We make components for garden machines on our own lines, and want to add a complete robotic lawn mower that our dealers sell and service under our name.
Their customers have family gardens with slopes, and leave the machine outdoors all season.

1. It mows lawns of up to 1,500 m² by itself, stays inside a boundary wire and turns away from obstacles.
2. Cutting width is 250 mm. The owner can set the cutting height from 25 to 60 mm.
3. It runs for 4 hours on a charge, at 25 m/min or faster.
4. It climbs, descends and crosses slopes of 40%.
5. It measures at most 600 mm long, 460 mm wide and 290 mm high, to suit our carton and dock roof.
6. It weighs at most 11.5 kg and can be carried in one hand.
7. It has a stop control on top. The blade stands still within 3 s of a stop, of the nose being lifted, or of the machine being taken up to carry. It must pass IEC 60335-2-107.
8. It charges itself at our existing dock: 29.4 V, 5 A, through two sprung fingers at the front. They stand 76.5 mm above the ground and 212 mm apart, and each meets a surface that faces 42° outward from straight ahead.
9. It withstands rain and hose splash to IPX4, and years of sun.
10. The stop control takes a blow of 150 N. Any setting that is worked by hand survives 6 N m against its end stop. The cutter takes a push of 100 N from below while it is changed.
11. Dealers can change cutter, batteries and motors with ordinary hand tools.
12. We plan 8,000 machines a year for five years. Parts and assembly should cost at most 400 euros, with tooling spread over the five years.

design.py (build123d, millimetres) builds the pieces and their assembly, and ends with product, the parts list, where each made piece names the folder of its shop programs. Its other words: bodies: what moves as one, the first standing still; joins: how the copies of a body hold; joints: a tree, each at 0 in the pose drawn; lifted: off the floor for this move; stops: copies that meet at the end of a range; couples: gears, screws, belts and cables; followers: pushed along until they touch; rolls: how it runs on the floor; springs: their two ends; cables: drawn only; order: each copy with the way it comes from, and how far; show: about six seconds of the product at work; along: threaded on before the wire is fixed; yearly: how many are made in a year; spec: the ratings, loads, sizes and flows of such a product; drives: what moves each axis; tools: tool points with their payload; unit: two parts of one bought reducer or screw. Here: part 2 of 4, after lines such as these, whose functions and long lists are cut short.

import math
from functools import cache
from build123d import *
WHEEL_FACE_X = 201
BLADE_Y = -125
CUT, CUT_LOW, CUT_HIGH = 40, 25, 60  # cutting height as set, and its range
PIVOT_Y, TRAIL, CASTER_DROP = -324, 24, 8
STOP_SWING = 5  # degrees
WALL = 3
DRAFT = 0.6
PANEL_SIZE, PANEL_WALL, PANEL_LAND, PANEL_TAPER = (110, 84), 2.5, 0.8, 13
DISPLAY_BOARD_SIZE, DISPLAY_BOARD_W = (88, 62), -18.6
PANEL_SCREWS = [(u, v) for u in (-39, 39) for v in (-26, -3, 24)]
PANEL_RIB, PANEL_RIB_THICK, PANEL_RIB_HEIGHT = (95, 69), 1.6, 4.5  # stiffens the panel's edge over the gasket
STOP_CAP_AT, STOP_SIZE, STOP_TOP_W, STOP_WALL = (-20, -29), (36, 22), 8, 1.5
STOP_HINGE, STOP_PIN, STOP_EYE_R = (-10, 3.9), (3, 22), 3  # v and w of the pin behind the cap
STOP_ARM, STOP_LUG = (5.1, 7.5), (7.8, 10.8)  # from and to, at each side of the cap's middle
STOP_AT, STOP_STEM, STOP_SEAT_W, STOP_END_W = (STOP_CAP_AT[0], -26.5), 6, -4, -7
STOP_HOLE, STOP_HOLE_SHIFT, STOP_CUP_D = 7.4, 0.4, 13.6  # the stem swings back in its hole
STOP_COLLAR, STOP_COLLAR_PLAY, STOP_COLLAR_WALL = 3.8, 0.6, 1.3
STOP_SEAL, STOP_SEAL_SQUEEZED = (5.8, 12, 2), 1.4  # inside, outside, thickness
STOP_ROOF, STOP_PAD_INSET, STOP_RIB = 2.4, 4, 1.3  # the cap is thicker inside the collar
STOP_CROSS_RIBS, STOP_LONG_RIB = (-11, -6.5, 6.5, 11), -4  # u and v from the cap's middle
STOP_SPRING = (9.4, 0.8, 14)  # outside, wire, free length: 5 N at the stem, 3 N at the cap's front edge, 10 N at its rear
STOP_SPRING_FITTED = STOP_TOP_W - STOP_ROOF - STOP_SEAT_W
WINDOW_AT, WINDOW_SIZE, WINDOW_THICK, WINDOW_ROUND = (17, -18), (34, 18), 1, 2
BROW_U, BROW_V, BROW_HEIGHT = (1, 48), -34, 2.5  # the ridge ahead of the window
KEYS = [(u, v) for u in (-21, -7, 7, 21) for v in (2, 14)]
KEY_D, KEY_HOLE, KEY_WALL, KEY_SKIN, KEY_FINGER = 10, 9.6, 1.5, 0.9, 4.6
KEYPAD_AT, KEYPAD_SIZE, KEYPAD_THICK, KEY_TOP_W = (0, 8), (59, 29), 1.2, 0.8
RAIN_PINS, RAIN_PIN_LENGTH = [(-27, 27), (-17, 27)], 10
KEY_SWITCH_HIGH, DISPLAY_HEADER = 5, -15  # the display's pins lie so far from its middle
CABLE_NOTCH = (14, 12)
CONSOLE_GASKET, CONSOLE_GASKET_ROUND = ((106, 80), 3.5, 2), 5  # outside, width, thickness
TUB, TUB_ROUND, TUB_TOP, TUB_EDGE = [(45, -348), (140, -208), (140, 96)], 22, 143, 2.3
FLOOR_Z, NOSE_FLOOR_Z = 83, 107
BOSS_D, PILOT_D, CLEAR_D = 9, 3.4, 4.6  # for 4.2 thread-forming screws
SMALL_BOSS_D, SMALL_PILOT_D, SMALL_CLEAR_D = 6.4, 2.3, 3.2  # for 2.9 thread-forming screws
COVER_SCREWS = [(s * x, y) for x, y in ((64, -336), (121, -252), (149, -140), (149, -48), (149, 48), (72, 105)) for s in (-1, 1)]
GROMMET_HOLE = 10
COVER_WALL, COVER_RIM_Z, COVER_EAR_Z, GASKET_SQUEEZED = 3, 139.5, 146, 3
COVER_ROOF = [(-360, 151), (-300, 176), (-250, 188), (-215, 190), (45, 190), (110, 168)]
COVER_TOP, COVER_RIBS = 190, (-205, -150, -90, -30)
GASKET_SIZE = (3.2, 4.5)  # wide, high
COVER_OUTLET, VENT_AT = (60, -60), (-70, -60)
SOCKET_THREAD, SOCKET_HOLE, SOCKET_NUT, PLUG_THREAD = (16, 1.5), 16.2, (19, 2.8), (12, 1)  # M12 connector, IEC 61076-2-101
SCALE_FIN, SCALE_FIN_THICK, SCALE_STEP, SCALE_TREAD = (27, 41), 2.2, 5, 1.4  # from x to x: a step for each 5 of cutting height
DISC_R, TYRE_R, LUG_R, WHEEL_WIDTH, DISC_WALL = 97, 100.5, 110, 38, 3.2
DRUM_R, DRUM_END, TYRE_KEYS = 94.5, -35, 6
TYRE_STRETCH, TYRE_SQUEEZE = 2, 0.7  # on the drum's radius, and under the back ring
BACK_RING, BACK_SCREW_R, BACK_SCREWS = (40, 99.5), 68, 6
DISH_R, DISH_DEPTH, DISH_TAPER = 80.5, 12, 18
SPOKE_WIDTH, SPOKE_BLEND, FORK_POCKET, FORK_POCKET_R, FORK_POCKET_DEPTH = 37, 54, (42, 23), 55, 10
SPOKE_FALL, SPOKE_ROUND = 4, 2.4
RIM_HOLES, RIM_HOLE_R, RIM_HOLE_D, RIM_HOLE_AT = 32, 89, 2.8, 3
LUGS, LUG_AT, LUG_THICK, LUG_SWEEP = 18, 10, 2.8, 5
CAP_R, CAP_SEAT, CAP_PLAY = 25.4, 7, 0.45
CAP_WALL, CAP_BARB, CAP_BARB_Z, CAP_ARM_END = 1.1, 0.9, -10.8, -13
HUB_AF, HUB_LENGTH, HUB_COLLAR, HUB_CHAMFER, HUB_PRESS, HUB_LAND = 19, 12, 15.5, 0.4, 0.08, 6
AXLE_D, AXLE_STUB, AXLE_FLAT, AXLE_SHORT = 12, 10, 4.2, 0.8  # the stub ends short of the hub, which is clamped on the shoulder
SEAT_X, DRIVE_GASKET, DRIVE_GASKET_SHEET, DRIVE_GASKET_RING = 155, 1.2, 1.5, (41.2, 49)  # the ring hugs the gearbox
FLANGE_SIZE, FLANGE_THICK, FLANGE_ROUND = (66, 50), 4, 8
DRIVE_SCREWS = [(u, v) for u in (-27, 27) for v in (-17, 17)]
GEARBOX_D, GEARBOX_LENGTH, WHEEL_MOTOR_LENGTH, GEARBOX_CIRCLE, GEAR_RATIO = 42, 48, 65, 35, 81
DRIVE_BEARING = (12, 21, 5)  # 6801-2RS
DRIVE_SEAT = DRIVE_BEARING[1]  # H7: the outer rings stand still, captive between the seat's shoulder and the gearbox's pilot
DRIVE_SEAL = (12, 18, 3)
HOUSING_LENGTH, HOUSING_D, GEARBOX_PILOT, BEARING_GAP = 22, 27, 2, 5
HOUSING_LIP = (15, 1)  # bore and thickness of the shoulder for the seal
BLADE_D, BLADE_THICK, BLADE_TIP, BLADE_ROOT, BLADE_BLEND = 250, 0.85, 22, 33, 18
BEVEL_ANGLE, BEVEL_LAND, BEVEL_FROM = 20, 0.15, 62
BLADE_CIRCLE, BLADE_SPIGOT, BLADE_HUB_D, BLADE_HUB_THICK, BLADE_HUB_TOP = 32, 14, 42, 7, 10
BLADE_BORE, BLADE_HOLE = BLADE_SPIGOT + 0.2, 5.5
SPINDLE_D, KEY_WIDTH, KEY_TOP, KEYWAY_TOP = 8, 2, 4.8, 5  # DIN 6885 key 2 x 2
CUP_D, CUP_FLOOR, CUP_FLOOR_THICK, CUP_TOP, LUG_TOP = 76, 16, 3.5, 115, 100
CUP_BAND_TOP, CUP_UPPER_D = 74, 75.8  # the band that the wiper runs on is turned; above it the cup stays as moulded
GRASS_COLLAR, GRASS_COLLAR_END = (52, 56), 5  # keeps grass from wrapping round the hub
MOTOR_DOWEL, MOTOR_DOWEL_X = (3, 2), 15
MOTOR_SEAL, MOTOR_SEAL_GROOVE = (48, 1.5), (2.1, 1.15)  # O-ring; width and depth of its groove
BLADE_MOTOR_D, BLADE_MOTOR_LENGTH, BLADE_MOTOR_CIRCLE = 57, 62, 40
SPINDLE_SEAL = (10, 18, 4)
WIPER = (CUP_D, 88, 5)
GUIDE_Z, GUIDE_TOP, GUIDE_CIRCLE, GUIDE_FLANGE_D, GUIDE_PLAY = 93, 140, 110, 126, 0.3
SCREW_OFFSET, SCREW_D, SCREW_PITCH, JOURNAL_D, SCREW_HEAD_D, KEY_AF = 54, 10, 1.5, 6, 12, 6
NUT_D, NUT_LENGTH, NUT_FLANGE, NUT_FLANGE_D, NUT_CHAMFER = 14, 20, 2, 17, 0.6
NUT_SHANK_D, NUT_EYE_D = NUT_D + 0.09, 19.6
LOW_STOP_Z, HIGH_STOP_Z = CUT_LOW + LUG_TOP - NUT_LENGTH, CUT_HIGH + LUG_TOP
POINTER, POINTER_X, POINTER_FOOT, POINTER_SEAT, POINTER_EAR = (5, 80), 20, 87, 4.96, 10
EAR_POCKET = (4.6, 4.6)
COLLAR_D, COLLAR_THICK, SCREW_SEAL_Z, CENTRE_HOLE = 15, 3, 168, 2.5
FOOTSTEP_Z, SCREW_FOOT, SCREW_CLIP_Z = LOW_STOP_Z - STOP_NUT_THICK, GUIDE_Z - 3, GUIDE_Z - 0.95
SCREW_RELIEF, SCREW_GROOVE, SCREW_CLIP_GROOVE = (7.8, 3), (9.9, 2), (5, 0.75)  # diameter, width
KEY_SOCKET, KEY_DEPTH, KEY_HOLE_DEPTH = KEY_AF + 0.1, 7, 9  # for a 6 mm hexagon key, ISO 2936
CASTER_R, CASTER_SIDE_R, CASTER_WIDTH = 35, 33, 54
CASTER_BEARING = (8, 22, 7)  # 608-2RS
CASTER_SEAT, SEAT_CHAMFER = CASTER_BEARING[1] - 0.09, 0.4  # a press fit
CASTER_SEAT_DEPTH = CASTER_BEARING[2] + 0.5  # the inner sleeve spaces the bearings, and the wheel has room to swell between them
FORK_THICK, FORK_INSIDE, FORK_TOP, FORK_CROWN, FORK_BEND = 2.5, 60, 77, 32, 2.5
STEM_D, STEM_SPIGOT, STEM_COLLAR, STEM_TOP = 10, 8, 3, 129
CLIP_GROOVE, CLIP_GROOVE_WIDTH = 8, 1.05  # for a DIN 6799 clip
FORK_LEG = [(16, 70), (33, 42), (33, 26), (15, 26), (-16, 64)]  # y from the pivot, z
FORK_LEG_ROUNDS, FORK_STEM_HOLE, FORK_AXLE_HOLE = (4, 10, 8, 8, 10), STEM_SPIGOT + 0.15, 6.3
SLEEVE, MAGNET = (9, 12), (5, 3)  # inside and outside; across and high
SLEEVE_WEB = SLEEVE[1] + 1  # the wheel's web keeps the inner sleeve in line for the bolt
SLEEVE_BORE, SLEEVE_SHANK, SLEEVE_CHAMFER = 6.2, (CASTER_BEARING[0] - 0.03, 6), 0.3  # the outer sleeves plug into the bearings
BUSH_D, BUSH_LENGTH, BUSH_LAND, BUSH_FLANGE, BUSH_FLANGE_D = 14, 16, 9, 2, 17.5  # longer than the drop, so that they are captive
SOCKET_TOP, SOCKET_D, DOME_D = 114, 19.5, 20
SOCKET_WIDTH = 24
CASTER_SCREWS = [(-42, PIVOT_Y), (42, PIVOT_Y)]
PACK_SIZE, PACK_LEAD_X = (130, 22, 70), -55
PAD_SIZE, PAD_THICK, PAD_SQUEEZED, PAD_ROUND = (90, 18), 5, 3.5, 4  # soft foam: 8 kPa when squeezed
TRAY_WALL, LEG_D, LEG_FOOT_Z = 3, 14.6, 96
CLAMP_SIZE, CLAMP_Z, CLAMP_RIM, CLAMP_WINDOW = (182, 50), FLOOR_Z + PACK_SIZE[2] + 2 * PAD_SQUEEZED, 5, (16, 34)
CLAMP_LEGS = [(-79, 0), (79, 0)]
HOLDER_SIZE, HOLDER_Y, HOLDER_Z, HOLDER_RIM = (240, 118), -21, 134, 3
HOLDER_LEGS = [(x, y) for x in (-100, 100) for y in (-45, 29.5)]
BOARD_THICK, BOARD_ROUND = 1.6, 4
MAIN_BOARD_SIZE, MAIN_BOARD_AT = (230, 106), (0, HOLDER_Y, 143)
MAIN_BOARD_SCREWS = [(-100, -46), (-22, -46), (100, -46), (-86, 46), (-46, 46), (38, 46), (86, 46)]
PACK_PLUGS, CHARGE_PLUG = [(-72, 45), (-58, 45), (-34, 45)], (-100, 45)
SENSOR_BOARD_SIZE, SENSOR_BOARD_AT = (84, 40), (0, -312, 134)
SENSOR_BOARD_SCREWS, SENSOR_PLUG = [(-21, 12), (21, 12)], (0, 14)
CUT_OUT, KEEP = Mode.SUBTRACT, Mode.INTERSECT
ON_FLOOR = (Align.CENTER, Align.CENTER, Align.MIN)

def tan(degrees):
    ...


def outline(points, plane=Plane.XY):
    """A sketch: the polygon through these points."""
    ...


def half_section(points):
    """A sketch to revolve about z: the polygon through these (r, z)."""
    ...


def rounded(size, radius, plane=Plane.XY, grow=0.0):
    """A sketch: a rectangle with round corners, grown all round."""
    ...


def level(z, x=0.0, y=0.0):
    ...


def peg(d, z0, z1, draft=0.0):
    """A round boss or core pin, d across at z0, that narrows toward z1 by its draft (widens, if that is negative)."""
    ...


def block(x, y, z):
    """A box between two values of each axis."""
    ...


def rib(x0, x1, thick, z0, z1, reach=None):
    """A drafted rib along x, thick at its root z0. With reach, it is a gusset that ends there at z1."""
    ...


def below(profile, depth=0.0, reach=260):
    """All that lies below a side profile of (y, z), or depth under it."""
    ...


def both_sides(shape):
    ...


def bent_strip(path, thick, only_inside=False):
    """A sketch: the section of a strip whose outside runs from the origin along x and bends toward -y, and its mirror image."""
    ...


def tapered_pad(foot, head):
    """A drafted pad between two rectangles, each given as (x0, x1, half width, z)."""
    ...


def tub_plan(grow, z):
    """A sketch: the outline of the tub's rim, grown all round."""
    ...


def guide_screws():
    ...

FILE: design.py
# ---------------------------------------------------------------- drive wheel (z outward from its face, x along a spoke)

def spokes(depth):
    """The three forked spokes and their hub, depth below their outer face. They fall toward the rim."""
    side, slope = depth / math.cos(math.radians(DISH_TAPER)), tan(DISH_TAPER)
    floor, reach = -DISH_DEPTH - depth - 1, DISH_R + 12
    with BuildSketch(level(floor)) as star:
        with PolarLocations(0, 3):
            Rectangle(reach, SPOKE_WIDTH + 2 * (-floor * slope - side), align=(Align.MIN, Align.CENTER))
        fillet(star.vertices().sort_by_distance((0, 0, 0))[:3], SPOKE_BLEND + side)
    with BuildPart() as body:
        extrude(star.sketch.face(), 2 - floor, taper=DISH_TAPER)
        fall = lambda r: (r, -depth - SPOKE_FALL * (r - CAP_R) / (DISH_R - CAP_R))
        revolve(half_section([(0, floor), fall(0), fall(2 * reach), (2 * reach, floor)]).rotate(Axis.Z, 60), Axis.Z, mode=KEEP)
        with PolarLocations(FORK_POCKET_R, 3):
            add(Solid.extrude_taper(rounded(FORK_POCKET, 5, level(0), side), (0, 0, -FORK_POCKET_DEPTH - depth), DISH_TAPER), mode=CUT_OUT)
        if not depth:
            fillet([edge for edge in body.faces().sort_by(Axis.Z)[-1].edges() if edge.geom_type != GeomType.LINE], SPOKE_ROUND)
    return body.part


def disc_body(depth):
    """The wheel disc as one solid, depth below its outer face."""
    dish = peg(2 * (DISH_R + depth / math.cos(math.radians(DISH_TAPER)) + 3 * tan(DISH_TAPER)), 3, -DISH_DEPTH - depth, DISH_TAPER)
    with BuildPart() as body:
        add(peg(2 * (DRUM_R - depth), -depth, DRUM_END - depth, -DRAFT if depth else DRAFT))
        if not depth:
            add(peg(2 * DISC_R, -DISC_WALL, 0, 1))
        add([dish - spokes(depth), peg(2 * (CAP_R + CAP_PLAY + depth * 0.8), 0, -CAP_SEAT - depth, 1)], mode=CUT_OUT)
    return body.part


def thirds(section, angle):
    """Three sectors of this angle, one toward each spoke, revolved from a section of (r, z)."""
    sector = Solid.revolve(half_section(section), angle, Axis.Z)
    return [sector.rotate(Axis.Z, turn - angle / 2) for turn in (0, 120, 240)]


def cap_windows():
    """Three windows in the floor of the cap's seat, for its snap arms."""
    inner, outer = CAP_R - CAP_WALL - 1.1, CAP_R + CAP_PLAY - CAP_SEAT * tan(1)
    return thirds([(inner, -CAP_SEAT), (outer, -CAP_SEAT), (outer, -CAP_SEAT - DISC_WALL - 0.5), (inner, -CAP_SEAT - DISC_WALL - 0.5)], 22)


def back_screws():
    return [place.position for place in PolarLocations(BACK_SCREW_R, BACK_SCREWS, start_angle=30).local_locations]


def make_wheel_disc():
    web, back = -CAP_SEAT - DISC_WALL, -CAP_SEAT - DISC_WALL - HUB_LENGTH + 1
    with BuildPart() as room:
        add(disc_body(DISC_WALL))
        with BuildSketch(level(web + 1)) as socket:
            RegularPolygon(HUB_AF / 2 + 3, 6, major_radius=False)
        extrude(socket.sketch.face(), back - web - 1, taper=DRAFT, mode=CUT_OUT)
        with PolarLocations(0, BACK_SCREWS, start_angle=30):  # ribs from the hub to the bosses for the back ring
            add(rib(HUB_AF / 2 + 1, BACK_SCREW_R - 2, 2.1, -1, back + 1), mode=CUT_OUT)
        with Locations(*back_screws()):
            add(peg(SMALL_BOSS_D - 0.4, DRUM_END, -DISH_DEPTH - 1, -DRAFT), mode=CUT_OUT)
    with BuildPart() as disc:
        add(disc_body(0))
        chamfer(disc.faces().sort_by(Axis.Z)[-1].outer_wire().edges(), 0.8)
        with PolarLocations(0, TYRE_KEYS, start_angle=LUG_AT):  # keys for the tyre
            add(rib(DRUM_R - 1, DRUM_R + 1.8, 2.4, -DISC_WALL + 0.5, DRUM_END + 5))
        add(room.part, mode=CUT_OUT)
        for z, deep, taper in ((web, HUB_LAND, 0), (web - HUB_LAND, HUB_LENGTH, -DRAFT), (back + 1, 1.1, -30)):  # the hub is pressed into a land, behind a drafted lead-in
            with BuildSketch(level(z)):
                RegularPolygon((HUB_AF - HUB_PRESS) / 2, 6, major_radius=False)
            extrude(amount=-deep, taper=taper, mode=CUT_OUT)
        add([peg(HUB_COLLAR - HUB_PRESS, web - 1, 0), peg(HUB_COLLAR + 0.6, web, web + 0.7, 30)], mode=CUT_OUT)
        add(cap_windows(), mode=CUT_OUT)
        with Locations(*back_screws()):
            add(peg(SMALL_PILOT_D + 0.15, DRUM_END, -DISH_DEPTH - DISC_WALL - 1, 0.5), mode=CUT_OUT)
        with PolarLocations(RIM_HOLE_R, RIM_HOLES, start_angle=RIM_HOLE_AT):
            add(peg(RIM_HOLE_D, 1, -DISC_WALL), mode=CUT_OUT)
    return disc.part


def make_back_ring():
    """Clamps the tyre, and keeps grass out of the wheel."""
    inner, outer = BACK_RING
    pilot = DRUM_R - DISC_WALL - 0.4
    with BuildPart() as ring:
        add([peg(2 * outer, DRUM_END, -WHEEL_WIDTH, 1), peg(2 * pilot, DRUM_END, DRUM_END + 4, 3), peg(2 * inner + 5, DRUM_END, DRUM_END + 8, 1)])
        add([peg(2 * pilot - 4.4, DRUM_END, DRUM_END + 4, -1) - peg(2 * inner + 5, DRUM_END, DRUM_END + 8, 1), peg(2 * inner, -WHEEL_WIDTH, DRUM_END + 8, -1)], mode=CUT_OUT)
        with Locations(*back_screws()):
            add(peg(SMALL_CLEAR_D, -WHEEL_WIDTH, DRUM_END), mode=CUT_OUT)
    return ring.part


def make_tyre():
    front, back = -0.8, DRUM_END - TYRE_SQUEEZE
    middle, half = (front + back) / 2, LUG_THICK / 2
    seat = lambda z: DRUM_R + z * tan(DRAFT) - TYRE_STRETCH
    with BuildPart() as lug:
        with BuildSketch(Plane.YZ.offset(TYRE_R - 1.5)):
            with BuildLine():
                ThreePointArc((half, back), (LUG_SWEEP + half, middle), (half, front))
                Polyline((half, front), (-half, front), (-half, back), (half, back))  # the paddle's back is flat, not hollow
            make_face()
        extrude(amount=LUG_R - TYRE_R + 2)
        add(peg(2 * LUG_R, back, front), mode=KEEP)
    with BuildPart() as tyre:
        revolve(half_section([(seat(-DISC_WALL), -DISC_WALL), (DISC_R, -DISC_WALL), (DISC_R + 0.05, front), (TYRE_R - 0.5, front), (TYRE_R, middle), (TYRE_R - 0.5, back), (seat(back), back)]), Axis.Z)
        with PolarLocations(0, LUGS, start_angle=LUG_AT):
            add(lug.part)
        with PolarLocations(0, TYRE_KEYS, start_angle=LUG_AT):
            add(rib(DRUM_R - TYRE_STRETCH - 1, DRUM_R + 1.9, 2.5, -DISC_WALL + 0.5, DRUM_END + 4.8), mode=CUT_OUT)
    return tyre.part


def cap_slots():
    """The slots that set the cap's three snap arms free."""
    slot = tapered_pad((CAP_R - 3, CAP_R + 1.4, 0.9, CAP_ARM_END - 0.5), (CAP_R - 2.8, CAP_R + 1.2, 0.7, -1.6))
    return [slot.moved(Location((0, y))).rotate(Axis.Z, angle) for angle in (0, 120, 240) for y in (-4.4, 4.4)]


def make_hub_cap():
    inside = CAP_R - CAP_WALL
    with BuildPart() as cap:
        with BuildSketch(Plane.XZ):
            with BuildLine():
                ThreePointArc((0, 1.6), (CAP_R / 2, 1.25), (CAP_R - 0.6, 0.2))
                Polyline((CAP_R - 0.6, 0.2), (CAP_R - 0.1, -0.4), (CAP_R, -CAP_SEAT), (inside, -CAP_SEAT), (inside - 0.1, -1.3), (0, -0.1), (0, 1.6))
            make_face()
        revolve(axis=Axis.Z)
        # The arms reach through the seat's floor; each barb has a ramp of 45 degrees to let go, and a lead-in
        add(thirds([(inside, -CAP_SEAT), (CAP_R, -CAP_SEAT), (CAP_R + 0.03, CAP_BARB_Z + CAP_BARB), (CAP_R + CAP_BARB, CAP_BARB_Z), (CAP_R + CAP_BARB, CAP_BARB_Z - 0.3),
                    (CAP_R - 0.2, CAP_ARM_END), (inside + 0.1, CAP_ARM_END)], 20))
        add(cap_slots(), mode=CUT_OUT)
        with Locations(Rotation(0, 0, 72)):  # notch to prise it off
            add(block((CAP_R - 3, CAP_R + 1), (-4.5, 4.5), (-CAP_SEAT, 2)), mode=CUT_OUT)
    return cap.part


def make_caster_wheel():
    half, seat, deep = CASTER_WIDTH / 2, CASTER_SEAT / 2, CASTER_SEAT_DEPTH
    bore, hub = seat - 1.1, seat + 2.4
    with BuildPart() as wheel:
        with BuildSketch(Plane.XZ):
            with BuildLine():
                ThreePointArc((CASTER_SIDE_R, -half), (CASTER_R, 0), (CASTER_SIDE_R, half))
                side = [(CASTER_SIDE_R, half), (CASTER_SIDE_R - 2.1, half), (CASTER_SIDE_R - 2.4, 1.5), (hub + 0.3, 1.5), (hub, half), (seat + SEAT_CHAMFER, half),
                        (seat, half - SEAT_CHAMFER), (seat, half - deep), (bore + 0.3, half - deep), (bore, 1.5), (SLEEVE_WEB / 2 + 0.4, 0.8)]
                Polyline(*side, (SLEEVE_WEB / 2, 0), *[(r, -z) for r, z in reversed(side)])
            make_face()
        revolve(axis=Axis.Z)
    return wheel.part


# ================================================================ console, in the console's plane

def hinge_eye(across, front, foot):
    """A lug round the stop button's pin: between two u from the cap's middle, from a v at its front, and from a w up. Its sides are drafted."""
    (v, w), top = STOP_HINGE, STOP_HINGE[1] + STOP_EYE_R
    with BuildPart() as eye:
        with BuildSketch(Plane.YZ.offset(across[0])) as side:
            lean = (top - foot) * tan(1)
            Polygon((front, foot), (v + STOP_EYE_R, foot), (v + STOP_EYE_R - lean, top), (front + lean, top), align=None)
            fillet(side.vertices().group_by(Axis.Y)[-1], STOP_EYE_R - 0.3)
        extrude(amount=across[1] - across[0])
        add(rib(*across, 4 * abs(front), foot, top), mode=KEEP)
    return [part.moved(Location((STOP_CAP_AT[0], 0))) for part in both_sides(eye.part)]


def on_stop_pin(d):
    """A round bar of this diameter along the stop button's pin, as long as the pin."""
    return peg(d, -STOP_PIN[1] / 2, STOP_PIN[1] / 2).moved(Location((STOP_CAP_AT[0], *STOP_HINGE), (0, 90, 0)))


STOP_PIN_SEAT, STOP_PIN_PLAY = STOP_PIN[0] - 0.04, STOP_PIN[0] + 0.1


def make_console_panel():
    board_top, inset = DISPLAY_BOARD_W + BOARD_THICK, STOP_WALL + STOP_COLLAR_PLAY
    with BuildPart() as panel:
        extrude(rounded(PANEL_RIB, 6, level(-PANEL_WALL)), -PANEL_RIB_HEIGHT, taper=1)
        extrude(rounded(PANEL_RIB, 6, level(-PANEL_WALL), -PANEL_RIB_THICK), -PANEL_RIB_HEIGHT, taper=-1, mode=CUT_OUT)
        extrude(rounded(PANEL_SIZE, 6.5), -PANEL_LAND)
        extrude(rounded(PANEL_SIZE, 6.5, level(-PANEL_LAND)), PANEL_LAND - PANEL_WALL, taper=2 * PANEL_TAPER)
        with Locations(*PANEL_SCREWS):
            add(peg(SMALL_BOSS_D - 0.4, board_top, -1, -DRAFT))
            add(peg(SMALL_PILOT_D + 0.1, board_top, -PANEL_WALL, 0.5), mode=CUT_OUT)
        collar = level(0, *STOP_CAP_AT)  # keeps rain out under the stop button
        extrude(rounded(STOP_SIZE, 4, collar, -inset), STOP_COLLAR, taper=1)
        extrude(rounded(STOP_SIZE, 4, collar, -inset - STOP_COLLAR_WALL), STOP_COLLAR, taper=-DRAFT, mode=CUT_OUT)
        add(hinge_eye(STOP_LUG, STOP_HINGE[0] - STOP_EYE_R, 0))
        add(on_stop_pin(STOP_PIN_SEAT), mode=CUT_OUT)
        with Locations((0, BROW_V)):
            add(rib(*BROW_U, 1.7, 0, BROW_HEIGHT))
        with Locations(STOP_AT):  # cup for the spring
            add(peg(STOP_CUP_D, STOP_END_W + STOP_SEAL_SQUEEZED, -1, -1))
            add([peg(STOP_SPRING[0] + 0.4, STOP_SEAT_W, 0, -1), peg(STOP_HOLE, STOP_END_W, STOP_SEAT_W).moved(Location((0, STOP_HOLE_SHIFT)))], mode=CUT_OUT)
        extrude(rounded(WINDOW_SIZE, WINDOW_ROUND, level(0, *WINDOW_AT), 0.15), -WINDOW_THICK, mode=CUT_OUT)
        extrude(rounded(WINDOW_SIZE, WINDOW_ROUND, level(0, *WINDOW_AT), -2), -PANEL_WALL, mode=CUT_OUT)
        with Locations(*KEYS):
            Hole(KEY_HOLE / 2, PANEL_WALL)
        with Locations(*RAIN_PINS):
            add(peg(6, -6, -1, -1))
            Hole(1.5, 6)
    return panel.part


def make_console_gasket():
    size, width, thick = CONSOLE_GASKET
    with BuildPart() as gasket:
        extrude(rounded(size, CONSOLE_GASKET_ROUND), thick)
        extrude(rounded(size, CONSOLE_GASKET_ROUND, grow=-width), thick, mode=CUT_OUT)
    return gasket.part


def make_window():
    with BuildPart() as window:
        extrude(rounded(WINDOW_SIZE, WINDOW_ROUND), WINDOW_THICK)
    return window.part


def keypad_feet():
    return [(KEYPAD_AT[0] + u, KEYPAD_AT[1] + v) for u in (-27, 27) for v in (-12, 12)]


def make_keypad():
    """Each key is a cap that plugs its hole; its skin carries a finger down to the switch."""
    under, board_top = -PANEL_WALL - KEYPAD_THICK, DISPLAY_BOARD_W + BOARD_THICK
    with BuildPart() as keypad:
        extrude(rounded(KEYPAD_SIZE, 2.5, level(under, *KEYPAD_AT)), KEYPAD_THICK)
        with Locations(*KEYS):
            add(peg(KEY_D, under, KEY_TOP_W, DRAFT))
        fillet(keypad.edges().group_by(Axis.Z)[-1], 0.8)
        with Locations(*KEYS):
            add(peg(KEY_D - 2 * KEY_WALL, under, KEY_TOP_W - KEY_SKIN, 1), mode=CUT_OUT)
            add(peg(KEY_FINGER, KEY_TOP_W - KEY_SKIN, board_top + KEY_SWITCH_HIGH + 0.2, 1))
        with Locations(*keypad_feet()):
            add(peg(4.4, under, board_top, 2))
    return keypad.part


STOP_FOOT_W = STOP_HINGE[1] - STOP_EYE_R


def under_stop_rim():
    """All that lies under the cap's rim, which slopes so that it lands flat on the panel at the end of the swing."""
    v, w = STOP_HINGE
    landing = Location((0, v, w), (-STOP_SWING, 0, 0)) * Location((0, -v, -w))
    with BuildPart() as room:
        add([block((-90, 90), (-90, 0), (-60, 0)).moved(landing), block((-90, 90), (-90, 90), (-60, STOP_FOOT_W))])
    return room.part


def make_stop_button():
    """The cap swings on a pin behind it, so that it can't cock wherever it is pressed."""
    cap, roof = level(0, *STOP_CAP_AT), STOP_TOP_W - STOP_ROOF
    with BuildPart() as button:
        extrude(rounded(STOP_SIZE, 4, cap), STOP_TOP_W, taper=1.5)
        fillet(button.edges().group_by(Axis.Z)[-1], 1.4)
        add(hinge_eye(STOP_ARM, STOP_CAP_AT[1], STOP_FOOT_W))
        add(on_stop_pin(STOP_PIN_PLAY), mode=CUT_OUT)
        extrude(rounded(STOP_SIZE, 4, cap, -STOP_WALL), STOP_TOP_W - STOP_WALL, taper=DRAFT, mode=CUT_OUT)
        extrude(rounded(STOP_SIZE, 4, cap.offset(roof), -STOP_PAD_INSET), STOP_ROOF - STOP_WALL, taper=-1)
        long, across = (side / 2 - STOP_PAD_INSET - 0.2 for side in STOP_SIZE)
        with Locations(cap):  # the ribs land on the panel with the rim, and bear a hand's blow
            with Locations((0, STOP_LONG_RIB)):
                add(rib(-long, long, STOP_RIB, roof, 0))
            with Locations(*[Location((u, 0), 90) for u in STOP_CROSS_RIBS]):
                add(rib(-across, across, STOP_RIB, roof, 0))
        add(under_stop_rim(), mode=CUT_OUT)
        with Locations(STOP_AT):
            add(peg(STOP_STEM - 0.1, STOP_END_W, STOP_TOP_W - 1, -0.5))
            add(peg(SMALL_PILOT_D + 0.1, STOP_END_W, roof, 0.5), mode=CUT_OUT)
    return button.part


def make_stop_seal():
    """At rest the spring draws it against the panel, and shuts the stem's hole."""
    return tube(*STOP_SEAL)


def make_stop_spring():
    outside, wire, _ = STOP_SPRING
    return tube(outside - 2 * wire, outside, STOP_SPRING_FITTED)


RAIN_PIN = [(0, 1.5), (2, 1.5), (3, 0.8), (3, 0), (1.545, 0), (1.545, 0.4 - RAIN_PIN_LENGTH), (1.2, -RAIN_PIN_LENGTH), (0, -RAIN_PIN_LENGTH)]  # r, z


def make_rain_pin():
    with BuildPart() as pin:
        revolve(half_section(RAIN_PIN), Axis.Z)
    return pin.part


def board(size, screws, notch=None):
    """A bare circuit board with its mounting holes."""
    with BuildPart() as bare:
        with BuildSketch():
            RectangleRounded(*size, BOARD_ROUND)
            with Locations(*screws):
                Circle(SMALL_CLEAR_D / 2, mode=CUT_OUT)
            if notch:
                with Locations((0, size[1] / 2)):
                    RectangleRounded(notch[0], 2 * notch[1], 2, mode=CUT_OUT)
        extrude(amount=BOARD_THICK)
    return bare.part


def make_display_board():
    return board(DISPLAY_BOARD_SIZE, PANEL_SCREWS, CABLE_NOTCH)


def make_main_board():
    with BuildPart() as bare:
        add(board(MAIN_BOARD_SIZE, MAIN_BOARD_SCREWS))
        for (x, y), poles in zip([*PACK_PLUGS, CHARGE_PLUG], (3, 3, 3, 2)):  # pins of the JST VH headers
            with Locations((x, y + 0.55)), GridLocations(3.96, 0, poles, 1):
                Hole(0.85)
    return bare.part


def make_sensor_board():
    return board(SENSOR_BOARD_SIZE, SENSOR_BOARD_SCREWS)


# ================================================================ inner cover, board holder and battery clamp

def cover_dome(depth):
    """The inner cover's dome as one solid, depth below its outer face."""
    with BuildPart() as body:
        extrude(tub_plan(-TUB_EDGE - 0.4 - depth * 0.9, COVER_RIM_Z), 55, taper=2.5)
        add(below(COVER_ROOF, depth), mode=KEEP)
    return body.part


HEAD_BEARING_Z = HIGH_STOP_Z + COLLAR_THICK + 1


def height_screw_at():
    return 0, BLADE_Y - SCREW_OFFSET


def pointer_at():
    return POINTER_X, BLADE_Y - SCREW_OFFSET


def height_scale():
    """A stepped fin beside the pointer, whose top stands level with the lowest step at the lowest cut."""
    (near, far), foot = SCALE_FIN, COVER_TOP - 1
    steps = [POINTER_FOOT + POINTER[1] + cut for cut in range(CUT_LOW, CUT_HIGH + 1, SCALE_STEP)]
    stairs = [corner for k, z in enumerate(steps) for corner in ((near + k * SCALE_TREAD + 0.1, z), (near + (k + 1) * SCALE_TREAD, z))]
    with BuildPart() as fin:
        extrude(outline([(near, foot), *stairs[:-1], (far - 1, steps[-1]), (far, foot)], Plane.XZ), SCALE_FIN_THICK, both=True)
        add(rib(0, 2 * far, SCALE_FIN_THICK, foot, steps[-1]), mode=KEEP)
    return fin.part.moved(Location((0, pointer_at()[1])))


def make_inner_cover():
    groove_top = TUB_TOP + GASKET_SQUEEZED
    with BuildPart() as cover:
        for end in (COVER_RIM_Z, COVER_EAR_Z + COVER_WALL):
            extrude(tub_plan(3.3, COVER_EAR_Z), end - COVER_EAR_Z, taper=1)
        with BuildSketch(level(COVER_EAR_Z)) as ears:
            for x, y in COVER_SCREWS:
                rim = tub_plan(0, 0).outer_wire().closest_points((x, y, 0))[0]
                add(Face(Wire([Edge.make_line((x, y), rim + (Vector(x, y) - rim) * 0.8)]).offset_2d(6)))
        extrude(amount=COVER_WALL)
        add(cover_dome(0))
        ribs = [rib(-150, 150, 2, COVER_TOP, COVER_TOP - COVER_WALL - 5).moved(Location((0, y))) for y in COVER_RIBS]
        add(cover_dome(COVER_WALL) - ribs, mode=CUT_OUT)
        with BuildSketch(level(COVER_RIM_Z)):  # groove for the gasket
            add(tub_plan(0.9, 0))
            add(tub_plan(-TUB_EDGE - 0.8, 0), mode=CUT_OUT)
        extrude(amount=groove_top - COVER_RIM_Z, taper=0.8, mode=CUT_OUT)
        with Locations(height_screw_at()):  # bearing for the height screw's head
            add(peg(SCREW_HEAD_D + 5, HEAD_BEARING_Z, COVER_TOP - 1, -DRAFT))
            add([peg(SCREW_HEAD_D + 0.25, HEAD_BEARING_Z, COVER_TOP + 1, -0.5), peg(SCREW_HEAD_D + 1.4, HEAD_BEARING_Z, HEAD_BEARING_Z + 1.1, 30)], mode=CUT_OUT)
        with Locations(*COVER_SCREWS):
            add(peg(CLEAR_D, COVER_EAR_Z, COVER_EAR_Z + COVER_WALL), mode=CUT_OUT)
        add(height_scale())
        for place, d in ((COVER_OUTLET, SOCKET_HOLE), (pointer_at(), GROMMET_HOLE), (VENT_AT, 5)):
            with Locations(place):
                add(peg(d, COVER_TOP - COVER_WALL - 1, COVER_TOP + 1), mode=CUT_OUT)
    return cover.part


def make_cover_gasket():
    wide, high = GASKET_SIZE
    with BuildPart() as gasket:
        extrude(tub_plan((wide - TUB_EDGE) / 2, 0), high)
        extrude(tub_plan(-(wide + TUB_EDGE) / 2, 0), high, mode=CUT_OUT)
    return gasket.part


def tray_leg(z, depth):
    """The hollow leg of a tray at this height, depth below its outer face."""
    return peg(LEG_D - 2 * depth, LEG_FOOT_Z + depth * 1.2, z + 0.5 + depth * 3, -1)


def tray(size, y, z, rim, legs):
    """A plate with a rim, on legs that are screwed to the tub's floor."""
    with BuildPart() as plate:
        extrude(rounded(size, 6, level(z, 0, y)), TRAY_WALL)
        extrude(rounded(size, 6, level(z + TRAY_WALL, 0, y)), rim, taper=1)
        extrude(rounded(size, 6, level(z + TRAY_WALL, 0, y), -2.2), rim, taper=-1, mode=CUT_OUT)
        with Locations(*legs):
            add(tray_leg(z, 0))
            add([tray_leg(z, 2.2), peg(CLEAR_D, LEG_FOOT_Z, LEG_FOOT_Z + 3)], mode=CUT_OUT)
    return plate.part

def make_board_holder():
    seat = MAIN_BOARD_AT[2]
    with BuildPart() as holder:
        add(tray(HOLDER_SIZE, HOLDER_Y, HOLDER_Z, HOLDER_RIM, HOLDER_LEGS))
        with Locations(MAIN_BOARD_AT[:2]), Locations(*MAIN_BOARD_SCREWS):
            add(peg(SMALL_BOSS_D, seat, HOLDER_Z + TRAY_WALL - 1, -1))
            add(peg(SMALL_PILOT_D + 0.1, seat, HOLDER_Z, 0.5), mode=CUT_OUT)
    return holder.part


def make_battery_clamp():
    with BuildPart() as clamp:
        add(tray(CLAMP_SIZE, 0, CLAMP_Z, CLAMP_RIM, CLAMP_LEGS))
        extrude(rounded(CLAMP_WINDOW, 5, level(CLAMP_Z, PACK_LEAD_X)), TRAY_WALL, mode=CUT_OUT)  # for the packs' leads and plugs
    return clamp.part


def make_battery_pad():
    with BuildPart() as pad:
        extrude(rounded(PAD_SIZE, PAD_ROUND), PAD_THICK)
    return pad.part


# ================================================================ wheel drive, in the plane of its seat

HOUSING_BACK, HOUSING_END = DRIVE_GASKET, DRIVE_GASKET + HOUSING_LENGTH
BEARING_Z = (HOUSING_BACK + GEARBOX_PILOT, HOUSING_BACK + GEARBOX_PILOT + DRIVE_BEARING[2] + BEARING_GAP)
BEARING_END, DRIVE_SEAL_END = BEARING_Z[1] + DRIVE_BEARING[2], HOUSING_END - HOUSING_LIP[1]  # the seal stands 1 clear of the bearing
HUB_Z = WHEEL_FACE_X - SEAT_X - CAP_SEAT - DISC_WALL - HUB_LENGTH


def circle_of(diameter, start=0):
    """Four places on a bolt circle."""
    return [(diameter / 2 * math.cos(math.radians(start + 90 * k)), diameter / 2 * math.sin(math.radians(start + 90 * k))) for k in range(4)]


def drive_housing_casting():
    with BuildPart() as casting:
        extrude(rounded(FLANGE_SIZE, FLANGE_ROUND, level(HOUSING_BACK)), FLANGE_THICK, taper=2)
        add(peg(HOUSING_D, HOUSING_BACK + FLANGE_THICK, HOUSING_END, 1.2))
        fillet(casting.edges().filter_by(GeomType.CIRCLE).sort_by(SortBy.RADIUS)[-1], 0.5)
        with Locations(*DRIVE_SCREWS, *circle_of(GEARBOX_CIRCLE)):
            add(peg(CLEAR_D + 0.3, HOUSING_BACK + FLANGE_THICK, HOUSING_BACK, 3), mode=CUT_OUT)
    return casting.part


def make_drive_housing():
    seat, seal, lip = DRIVE_SEAT / 2, DRIVE_SEAL[1] / 2, HOUSING_LIP[0] / 2
    with BuildPart() as housing:
        add(drive_housing_casting())
        revolve(half_section([(0, HOUSING_BACK), (seat + 0.5, HOUSING_BACK), (seat, HOUSING_BACK + 0.5), (seat, BEARING_END), (seal + 0.5, BEARING_END),
                              (seal, BEARING_END + 0.8), (seal, DRIVE_SEAL_END), (lip, DRIVE_SEAL_END), (lip, HOUSING_END), (0, HOUSING_END)]), Axis.Z, mode=CUT_OUT)
    return housing.part


def make_drive_gasket():
    return tube(*DRIVE_GASKET_RING, DRIVE_GASKET_SHEET)


def tube(inside, outside, length):
    with BuildPart() as piece:
        Cylinder(outside / 2, length, align=ON_FLOOR)
        Hole(inside / 2)
    return piece.part


BEARING_SPACER = (AXLE_D + 0.2, 14.6, BEARING_GAP)  # inside, outside, length: between the inner rings, so that no press goes through the balls


def make_bearing_spacer():
    return tube(*BEARING_SPACER)


def hub_section(inset=0.0, collar=False):
    """A sketch: the hub's hexagon or its collar, with the bore for the axle's stub and its flat."""
    play = 0.02 + inset
    with BuildSketch() as bore:
        Circle(AXLE_STUB / 2 + play)
        split(bisect_by=Plane.YZ.offset(AXLE_FLAT + play), keep=Keep.BOTTOM)
    with BuildSketch() as face:
        if collar:
            Circle(HUB_COLLAR / 2 - inset)
        else:
            RegularPolygon(HUB_AF / 2 - inset, 6, major_radius=False)
            fillet(face.vertices(), 1.5 - inset)
        add(bore.sketch, mode=CUT_OUT)
    return face.sketch.face()


HUB_TOP = HUB_LENGTH + DISC_WALL


def make_wheel_hub():
    """Its collar reaches through the disc, so that the wheel's screw clamps steel on steel."""
    land, edge = 0.1, 0.25  # of the punches, and the chamfer beside it
    with BuildPart() as hub:
        extrude(hub_section(land), HUB_LENGTH / 2, dir=(0, 0, 1))
        extrude(level(HUB_LENGTH) * hub_section(land, collar=True), DISC_WALL, dir=(0, 0, 1))
        extrude(level(edge) * hub_section(), HUB_LENGTH - edge, dir=(0, 0, 1))
        extrude(level(HUB_LENGTH) * hub_section(collar=True), DISC_WALL - edge, dir=(0, 0, 1))
        chamfer(hub.edges().group_by(Axis.Z)[0] + hub.edges().group_by(Axis.Z)[-1], edge - 0.01)
    return hub.part


# ================================================================ cutting unit, z from the blade's underside

def blade_corners():
    """Tip and root of one arm's edge; the arm lies along x."""
    half = BLADE_TIP / 2
    return Vector(math.sqrt((BLADE_D / 2) ** 2 - half * half), half), Vector(BLADE_ROOT, BLADE_ROOT)


def blade_edges(start=BEVEL_FROM):
    """The eight cutting edges from this distance along their arms outward, each drawn with the steel on its left."""
    tip, root = blade_corners()
    outer, inner = tip + (tip - root).normalized() * 4, root + (tip - root) * ((start - root.X) / (tip.X - root.X))
    pair = [(outer, inner), (Vector(inner.X, -inner.Y), Vector(outer.X, -outer.Y))]
    return [(a.rotate(Axis.Z, turn), b.rotate(Axis.Z, turn)) for turn in range(0, 360, 90) for a, b in pair]


def make_blade():
    tip, root = blade_corners()
    width = (BLADE_THICK - BEVEL_LAND) / tan(BEVEL_ANGLE)
    with BuildPart() as blade:
        with BuildSketch() as star:
            Polygon(*[p.rotate(Axis.Z, turn) for turn in range(0, 360, 90) for p in (Vector(tip.X, -tip.Y), tip, root)], align=None)
            fillet(star.vertices().sort_by_distance((0, 0, 0))[:4], BLADE_BLEND)
            Circle(BLADE_BORE / 2, mode=CUT_OUT)
            with Locations(*circle_of(BLADE_CIRCLE)):
                Circle(BLADE_HOLE / 2, mode=CUT_OUT)
        extrude(amount=BLADE_THICK)
        for start, end in blade_edges():
            way = (end - start).normalized()
            across = Plane(start, x_dir=(-way.Y, way.X, 0), z_dir=way)
            extrude(outline([(0, BEVEL_LAND), (width, BLADE_THICK), (0, BLADE_THICK)], across), (end - start).length, dir=way, mode=CUT_OUT)
    return blade.part


SPIGOT_END, BLADE_HUB_NECK = -1, 16


def make_blade_hub():
    flange_top, r, c = BLADE_THICK + BLADE_HUB_THICK, BLADE_HUB_D / 2, HUB_CHAMFER
    with BuildPart() as hub:
        revolve(half_section([(SPINDLE_D / 2, SPIGOT_END), (BLADE_SPIGOT / 2 - c, SPIGOT_END), (BLADE_SPIGOT / 2, SPIGOT_END + c), (BLADE_SPIGOT / 2, BLADE_THICK),
                              (r - c, BLADE_THICK), (r, BLADE_THICK + c), (r, flange_top - c), (r - c, flange_top), (BLADE_HUB_NECK / 2, flange_top),
                              (BLADE_HUB_NECK / 2, BLADE_HUB_TOP), (SPINDLE_D / 2 + c, BLADE_HUB_TOP), (SPINDLE_D / 2, BLADE_HUB_TOP - c)]), Axis.Z)
        with Locations(*circle_of(BLADE_CIRCLE)):  # M5
            Hole(2.5)
        add(block((0, KEYWAY_TOP), (-KEY_WIDTH / 2, KEY_WIDTH / 2), (SPIGOT_END, BLADE_HUB_TOP)), mode=CUT_OUT)
    return hub.part


SEAL_BOSS_D, SEAL_BOSS_END, SEAL_SHOULDER = 23.5, CUP_FLOOR - 5, (14, 1.4)
LUG_FOOT, LUG_WEB, LUG_WIDTH = LUG_TOP - NUT_LENGTH + NUT_FLANGE, 3, 12
BLADE_MOTOR_FOOT = CUP_FLOOR + CUP_FLOOR_THICK


def ear_pocket(grow=0.0):
    """The core that hollows the ear between the nut's eye and the pointer."""
    return Solid.extrude_taper(rounded(EAR_POCKET, 1, level(LUG_TOP, (NUT_EYE_D + EAR_POCKET[0]) / 2, -SCREW_OFFSET), grow), (0, 0, POINTER_FOOT - LUG_TOP - grow), 1)


def make_motor_cup():
    r, upper, floor, seal, shoulder = CUP_D / 2, CUP_UPPER_D / 2, BLADE_MOTOR_FOOT, SPINDLE_SEAL[1] / 2, CUP_FLOOR + SEAL_SHOULDER[1]
    inner, outer = (d / 2 for d in GRASS_COLLAR)
    with BuildPart() as cup:
        revolve(half_section([(seal, SEAL_BOSS_END + 1), (seal + 0.5, SEAL_BOSS_END), (SEAL_BOSS_D / 2, SEAL_BOSS_END), (SEAL_BOSS_D / 2 + 0.1, CUP_FLOOR), (r - 1, CUP_FLOOR), (r, CUP_FLOOR + 2),
                              (r, CUP_BAND_TOP), (upper, CUP_BAND_TOP + 2), (upper, CUP_TOP), (r - 2.4, CUP_TOP), (r - 3.3, floor + 1), (r - 4.3, floor), (seal, floor), (seal, shoulder),
                              (SEAL_SHOULDER[0] / 2, shoulder), (SEAL_SHOULDER[0] / 2, CUP_FLOOR), (seal, CUP_FLOOR)]), Axis.Z)
        revolve(half_section([(inner, CUP_FLOOR), (outer, CUP_FLOOR), (outer - 0.2, GRASS_COLLAR_END), (inner + 0.2, GRASS_COLLAR_END)]), Axis.Z)
        add(block((-LUG_WEB / 2, LUG_WEB / 2), (-SCREW_OFFSET, 1 - r), (LUG_FOOT, LUG_TOP)))
        for z in (LUG_FOOT, LUG_TOP - LUG_WEB):  # the lug's flanges bear the key's torque at the stops
            add(block((-LUG_WIDTH / 2, LUG_WIDTH / 2), (-SCREW_OFFSET, 1 - r), (z, z + LUG_WEB)))
        with Locations((0, -SCREW_OFFSET)):  # eye for the nut, and an ear on it for the pointer
            add(peg(NUT_EYE_D, LUG_FOOT, LUG_TOP))
            add([block((0, POINTER_X), (-POINTER_EAR / 2, POINTER_EAR / 2), (POINTER_FOOT - 2, LUG_TOP)), peg(POINTER_EAR, POINTER_FOOT - 2, LUG_TOP).moved(Location((POINTER_X, 0)))])
            add([peg(NUT_D, LUG_FOOT, LUG_TOP), peg(POINTER_SEAT, POINTER_FOOT, LUG_TOP).moved(Location((POINTER_X, 0)))], mode=CUT_OUT)
        add(ear_pocket(), mode=CUT_OUT)
        with Locations((MOTOR_DOWEL_X, 0)):  # clocks the motor to its screw holes
            add(peg(MOTOR_DOWEL[0], floor, floor + MOTOR_DOWEL[1], 5))
        with Locations(*circle_of(BLADE_MOTOR_CIRCLE, 45)):
            add(peg(4.4, CUP_FLOOR, floor, -0.5), mode=CUT_OUT)
        with Locations((0, 0, floor - MOTOR_SEAL_GROOVE[1])):  # the O-ring lies outside the screws
            add(tube(MOTOR_SEAL[0], MOTOR_SEAL[0] + 2 * MOTOR_SEAL_GROOVE[0], MOTOR_SEAL_GROOVE[1]), mode=CUT_OUT)
    return cup.part


GUIDE_FOOT, GUIDE_BORE, GUIDE_MOUTH = FLOOR_Z + WIPER[2], CUP_D + GUIDE_PLAY, (1, 1.5)  # the lead-in, across and along


def guide_slot():
    """The slot for the cup's lug."""
    return rib(GUIDE_BORE / 2 - 3, GUIDE_BORE / 2 + 6, LUG_WIDTH + 1.3, GUIDE_TOP, LOW_STOP_Z).rotate(Axis.Z, -90)


def make_guide():
    """The sleeve in which the motor cup slides, bored from end to end; z from the lawn."""
    top, outside = GUIDE_Z + WALL, CUP_D + 7
    with BuildPart() as guide:
        add(peg(GUIDE_FLANGE_D, GUIDE_Z, top))
        add(peg(outside, top, GUIDE_TOP, DRAFT))
        add(peg(WIPER[1] - 0.2, GUIDE_Z, GUIDE_FOOT, 1))  # pilot, which also holds the wiper down
        add(peg(WIPER[1] - 3.4, GUIDE_FOOT, GUIDE_Z, 1) - peg(GUIDE_BORE + 4, GUIDE_FOOT, GUIDE_Z, -1), mode=CUT_OUT)
        with PolarLocations(0, 6):
            add(rib(outside / 2 - 1.5, GUIDE_CIRCLE / 2 + 5, 2.2, top, GUIDE_TOP - 8, reach=outside / 2 + 1))
        bore = GUIDE_BORE / 2
        revolve(half_section([(0, GUIDE_FOOT), (bore + 0.4, GUIDE_FOOT), (bore, GUIDE_FOOT + GUIDE_MOUTH[1]), (bore, GUIDE_TOP - GUIDE_MOUTH[1]), (bore + GUIDE_MOUTH[0], GUIDE_TOP),
                              (0, GUIDE_TOP)]), Axis.Z, mode=CUT_OUT)
        add(guide_slot(), mode=CUT_OUT)
        with Locations((0, -SCREW_OFFSET)):  # footstep of the height screw
            add(peg(JOURNAL_D + 6.5, FOOTSTEP_Z, top, -1))
            add(peg(JOURNAL_D + 0.2, GUIDE_Z, FOOTSTEP_Z, -0.5), mode=CUT_OUT)
        with Locations(*[(x, y - BLADE_Y) for x, y in guide_screws()]):
            add(peg(CLEAR_D, GUIDE_Z, top), mode=CUT_OUT)
    return guide.part


def make_height_screw():
    """M10 x 1.5, with a hexagon socket for the height key; z from the lawn."""
    collar, head, r = HIGH_STOP_Z + COLLAR_THICK, SCREW_HEAD_D / 2, SCREW_D / 2
    relief, groove, journal = SCREW_RELIEF[0] / 2, SCREW_GROOVE[0] / 2, JOURNAL_D / 2
    clip, clip_top = SCREW_CLIP_GROOVE[0] / 2, SCREW_CLIP_Z + SCREW_CLIP_GROOVE[1]
    with BuildPart() as screw:
        revolve(half_section([(0, SCREW_FOOT + CENTRE_HOLE / 2 / tan(30)), (CENTRE_HOLE / 2, SCREW_FOOT), (journal - 0.5, SCREW_FOOT), (journal, SCREW_FOOT + 0.5),
                              (journal, SCREW_CLIP_Z), (clip, SCREW_CLIP_Z), (clip, clip_top), (journal, clip_top), (journal, FOOTSTEP_Z), (r - 0.8, FOOTSTEP_Z), (r, FOOTSTEP_Z + 0.8),
                              (r, HIGH_STOP_Z - SCREW_RELIEF[1]), (relief, HIGH_STOP_Z - SCREW_RELIEF[1]), (relief, HIGH_STOP_Z), (COLLAR_D / 2, HIGH_STOP_Z), (COLLAR_D / 2, collar), (head, collar),
                              (head, SCREW_SEAL_Z - 1), (groove, SCREW_SEAL_Z - 1), (groove, SCREW_SEAL_Z + 1), (head, SCREW_SEAL_Z + 1),
                              (head, COVER_TOP - 0.6), (head - 0.6, COVER_TOP), (0, COVER_TOP)]), Axis.Z)
        with BuildSketch(level(COVER_TOP)):
            RegularPolygon(KEY_SOCKET / 2, 6, major_radius=False)
        extrude(amount=-KEY_DEPTH, mode=CUT_OUT)
        revolve(half_section([(0, COVER_TOP), (KEY_AF / 2, COVER_TOP), (KEY_AF / 2, COVER_TOP - KEY_HOLE_DEPTH), (0, COVER_TOP - KEY_HOLE_DEPTH - KEY_AF / 2 / tan(70))]), Axis.Z, mode=CUT_OUT)
    return screw.part


def make_height_nut():
    r = NUT_SHANK_D / 2
    with BuildPart() as nut:  # M10 x 1.5, knurled outside
        revolve(half_section([(SCREW_D / 2, 0), (NUT_FLANGE_D / 2, 0), (NUT_FLANGE_D / 2, NUT_FLANGE), (r, NUT_FLANGE), (r, NUT_LENGTH - NUT_CHAMFER), (r - NUT_CHAMFER, NUT_LENGTH), (SCREW_D / 2, NUT_LENGTH)]), Axis.Z)
    return nut.part


# ================================================================ caster, about its pivot with z from the lawn

SOCKET_FOOT, SOCKET_FLANGE_Z = FORK_TOP + STEM_COLLAR + BUSH_FLANGE, NOSE_FLOOR_Z - 2 * WALL
CLIP_Z = SOCKET_TOP + BUSH_FLANGE + CASTER_DROP
SLEEVE_LENGTHS = (CASTER_WIDTH - 2 * CASTER_BEARING[2], (FORK_INSIDE - CASTER_WIDTH) / 2 - 0.1)  # the bolt draws the fork's legs in by 0.1


def make_caster_socket():
    with BuildPart() as socket:
        with BuildSketch(level(SOCKET_FLANGE_Z)):
            SlotCenterToCenter(2 * CASTER_SCREWS[1][0] - 8, SOCKET_WIDTH)
        extrude(amount=WALL)
        add([peg(SOCKET_D, SOCKET_FLANGE_Z + WALL, SOCKET_TOP, 1), peg(SOCKET_D, SOCKET_FLANGE_Z, SOCKET_FOOT, DRAFT)])
        with PolarLocations(0, 2):
            add(rib(SOCKET_D / 2 - 1.5, CASTER_SCREWS[1][0] - 7, 2.4, SOCKET_FLANGE_Z, SOCKET_FOOT + 3, reach=SOCKET_D / 2 + 1))
        add([peg(BUSH_D, SOCKET_FOOT, SOCKET_TOP), peg(BUSH_D + 0.8, SOCKET_FOOT, SOCKET_FOOT + 0.6, 45), peg(BUSH_D + 0.8, SOCKET_TOP, SOCKET_TOP - 0.6, 45)], mode=CUT_OUT)
        with Locations(*[(x, y - PIVOT_Y) for x, y in CASTER_SCREWS]):
            add(peg(CLEAR_D, SOCKET_FLANGE_Z, SOCKET_FLANGE_Z + WALL), mode=CUT_OUT)
    return socket.part


def make_caster_bush():
    bore, r = STEM_D / 2 + 0.15, BUSH_D / 2 + 0.045
    with BuildPart() as bush:
        revolve(half_section([(bore + 0.4, 0), (BUSH_FLANGE_D / 2, 0), (BUSH_FLANGE_D / 2, BUSH_FLANGE), (r, BUSH_FLANGE), (r, BUSH_LAND), (r - 0.12, BUSH_LENGTH - 0.6),
                              (r - 0.5, BUSH_LENGTH), (bore + 0.12, BUSH_LENGTH), (bore, BUSH_LAND - 1), (bore, 0.4)]), Axis.Z)
    return bush.part


def stem_profile(grooved=True):
    """(r, z) of the caster's stem from its foot up."""
    r, foot, collar = STEM_D / 2, FORK_TOP - FORK_THICK, FORK_TOP + STEM_COLLAR
    groove = [(r, CLIP_Z), (CLIP_GROOVE / 2, CLIP_Z), (CLIP_GROOVE / 2, CLIP_Z + CLIP_GROOVE_WIDTH), (r, CLIP_Z + CLIP_GROOVE_WIDTH)]
    return [(0, foot), (STEM_SPIGOT / 2, foot), (STEM_SPIGOT / 2, FORK_TOP), (r + 2.5, FORK_TOP), (r + 2.5, collar), (r, collar), *groove * grooved,
            (r, STEM_TOP - 0.4), (r - 0.4, STEM_TOP), (MAGNET[0] / 2 + 0.05, STEM_TOP), (MAGNET[0] / 2 + 0.05, STEM_TOP - MAGNET[1]), (0, STEM_TOP - MAGNET[1])]


def make_caster_stem():
    with BuildPart() as stem:
        revolve(half_section(stem_profile()), Axis.Z)
    return stem.part


def make_caster_fork():
    path = [FORK_INSIDE / 2 - FORK_BEND, (FORK_BEND, 90), FORK_TOP]
    with BuildPart() as fork:
        extrude(Plane((0, 0, FORK_TOP), x_dir=(1, 0, 0), z_dir=(0, -1, 0)) * bent_strip(path, FORK_THICK), 50, both=True)
        with BuildSketch(Plane.YZ) as side:
            Polygon((-FORK_CROWN / 2, FORK_TOP + 1), (FORK_CROWN / 2, FORK_TOP + 1), *FORK_LEG, align=None)
            for corner, radius in zip(FORK_LEG, FORK_LEG_ROUNDS):
                fillet(side.vertices().sort_by_distance((*corner, 0))[0], radius)
            with Locations((TRAIL, CASTER_R)):
                Circle(FORK_AXLE_HOLE / 2, mode=CUT_OUT)
        extrude(amount=50, both=True, mode=KEEP)
        add(peg(FORK_STEM_HOLE, FORK_TOP - FORK_THICK, FORK_TOP), mode=CUT_OUT)
    return fork.part


def make_inner_sleeve():
    return tube(*SLEEVE, SLEEVE_LENGTHS[0])


def make_outer_sleeve():
    """Its shank points to -z."""
    bore, flange, shank, c = SLEEVE_BORE / 2, SLEEVE[1] / 2, SLEEVE_SHANK[0] / 2, SLEEVE_CHAMFER
    with BuildPart() as sleeve:
        revolve(half_section([(bore, -SLEEVE_SHANK[1]), (shank - c, -SLEEVE_SHANK[1]), (shank, c - SLEEVE_SHANK[1]), (shank, 0), (flange, 0),
                              (flange, SLEEVE_LENGTHS[1]), (bore, SLEEVE_LENGTHS[1])]), Axis.Z)
    return sleeve.part


# ================================================================ bought parts

def pan_screw(d, length, head_d, head_h, pointed):
    """A pan head screw with a cross recess: TAPPING if pointed, else ISO 7045."""
    tip = [(0.1 * d, -length), (d / 2, 0.8 * d - length)] if pointed else [(0.39 * d, -length), (d / 2, 0.12 * d - length)]
    with BuildPart() as screw:
        revolve(half_section([(0, -length), *tip, (d / 2, 0), (head_d / 2, 0), (head_d / 2, 0.5 * head_h), (0.32 * head_d, head_h), (0, head_h)]), Axis.Z)
        with Locations((0, 0, head_h)), PolarLocations(0, 4):
            add(block((0, 0.25 * head_d), (-0.06 * head_d, 0.06 * head_d), (-0.55 * head_h, 0)), mode=CUT_OUT)
    return screw.part


def socket_screw(d, length, head_d, head_h, key, button):
    """A screw with a hexagon socket: ISO 7380 if it has a button head, else ISO 4762."""
    head = [(head_d / 2, 0.15 * head_h), (0.42 * head_d, 0.55 * head_h), (0.62 * key + 0.1, head_h)] if button else [(head_d / 2, 0.9 * head_h), (0.45 * head_d, head_h)]
    with BuildPart() as screw:
        revolve(half_section([(0, -length), (0.39 * d, -length), (d / 2, 0.12 * d - length), (d / 2, 0), (head_d / 2, 0), *head, (0, head_h)]), Axis.Z)
        with BuildSketch(level(head_h)):
            RegularPolygon(key / 2, 6, major_radius=False)
        extrude(amount=-0.55 * head_h, mode=CUT_OUT)
    return screw.part


def hex_nut(d, across, high, collar=0.0):
    with BuildPart() as nut:
        with BuildSketch():
            RegularPolygon(across / 2, 6, major_radius=False)
        extrude(amount=high)
        if collar:
            add(peg(0.94 * across, high, high + collar, 15))
        Hole(d / 2)
    return nut.part


def bearing_rings(size, split_d):
    """The inner and the outer ring of a sealed ball bearing."""
    return tube(size[0], split_d, size[2]), tube(split_d + 0.2, size[1], size[2])


def lip_seal(size, grip=0.2):
    """Its lip faces -z; lip and rim are drawn with their grip."""
    inside, outside, wide = size[0] / 2 - grip, size[1] / 2 + 0.12, size[2]
    with BuildPart() as seal:
        revolve(half_section([(outside, 0), (outside, wide), (inside + 0.9, wide), (inside, wide * 0.4), (inside + 0.6, 0.3), (inside + 1.6, wide - 1), (outside - 1, wide - 1), (outside - 1, 0)]), Axis.Z)
    return seal.part


def o_ring(bore, cord):
    with BuildPart() as ring:
        Torus((bore + cord) / 2, cord / 2)
    return ring.part


def e_clip(groove, outside, thick):
    """DIN 6799, open toward +x."""
    jaw, mouth = groove * 0.41, outside * 0.5
    with BuildPart() as clip:
        add(tube(groove, outside, thick))
        add(Solid.extrude(outline([(0, -jaw), (groove * 0.29, -jaw), (mouth + 1, -0.8 * jaw), (mouth + 1, 0.8 * jaw), (groove * 0.29, jaw), (0, jaw)]), (0, 0, thick)), mode=CUT_OUT)
    return clip.part


def grommet(hole, bore, wall):
    """Its flange lies under z = 0, and its groove above; its bore is drawn with its grip."""
    r = hole / 2
    with BuildPart() as rubber:
        revolve(half_section([(bore / 2, -1.5), (r + 1.5, -1.5), (r + 1.5, 0), (r, 0), (r, wall), (r + 0.7, wall), (r + 0.7, wall + 0.6), (r - 0.5, wall + 2), (bore / 2, wall + 2)]), Axis.Z)
    return rubber.part


def rod_grommet(hole, rod, wall):
    """Only a narrow lip in its middle grips the rod."""
    with BuildPart() as rubber:
        add(grommet(hole, rod - 0.9, wall))
        for lip, end in ((wall / 2 - 0.5, -2), (wall / 2 + 0.5, wall + 3)):
            add(peg(rod + 0.2, lip, end, -5), mode=CUT_OUT)
    return rubber.part


def flanged_screw():
    with BuildPart() as screw:  # ISO 7380-2 M6 x 10
        add([socket_screw(6, 10, 10, 3.3, 4, True), peg(13.6, 0, 1.2)])
    return screw.part


def parallel_pin(d, length):
    with BuildPart() as pin:  # ISO 2338
        add(peg(d, 0, length))
        chamfer(pin.edges().filter_by(GeomType.CIRCLE), d / 10)
    return pin.part


SOCKET_NECK, SOCKET_BACK, SOCKET_DEPTH = 12, 10, 8
PLUG_ELBOW_Z, PLUG_REACH = SOCKET_NECK + 17, 28


def panel_socket():
    """It goes through the wall from below; z = 0 is its flange, which carries its own O-ring."""
    with BuildPart() as socket:
        with BuildSketch():
            RegularPolygon(SOCKET_NUT[0] / 2, 6, major_radius=False)
        extrude(amount=-3)
        add([peg(13, -3, -SOCKET_BACK), peg(SOCKET_THREAD[0], 0, SOCKET_NECK)])
        add(peg(PLUG_THREAD[0], SOCKET_NECK - SOCKET_DEPTH, SOCKET_NECK), mode=CUT_OUT)
    return socket.part


def angled_plug():
    """As screwed into the socket by its knurled ring; its lead leaves toward -y."""
    with BuildPart() as plug:
        add([peg(PLUG_THREAD[0], SOCKET_NECK - SOCKET_DEPTH + 1, SOCKET_NECK), peg(15, SOCKET_NECK, SOCKET_NECK + 8), peg(12, SOCKET_NECK + 8, PLUG_ELBOW_Z + 6)])
        with Locations(Location((0, 0, PLUG_ELBOW_Z), (90, 0, 0))):
            add(peg(11, 0, PLUG_REACH, 3))
    return plug.part


def weld_stud():
    with BuildPart() as stud:  # ISO 13918 PT M4 x 12
        add([peg(5.5, 0, 0.8), peg(4, 0, 12)])
    return stud.part


def ring_terminal():
    with BuildPart() as terminal:
        add([peg(8, 0, 0.8), block((-2, 2), (-9, 0), (0, 0.8))])
        with Locations((0, -9)):
            add(peg(4.4, 0, 9))
        Hole(2.15)
    return terminal.part


GEARBOX_BACK = HOUSING_BACK - GEARBOX_LENGTH
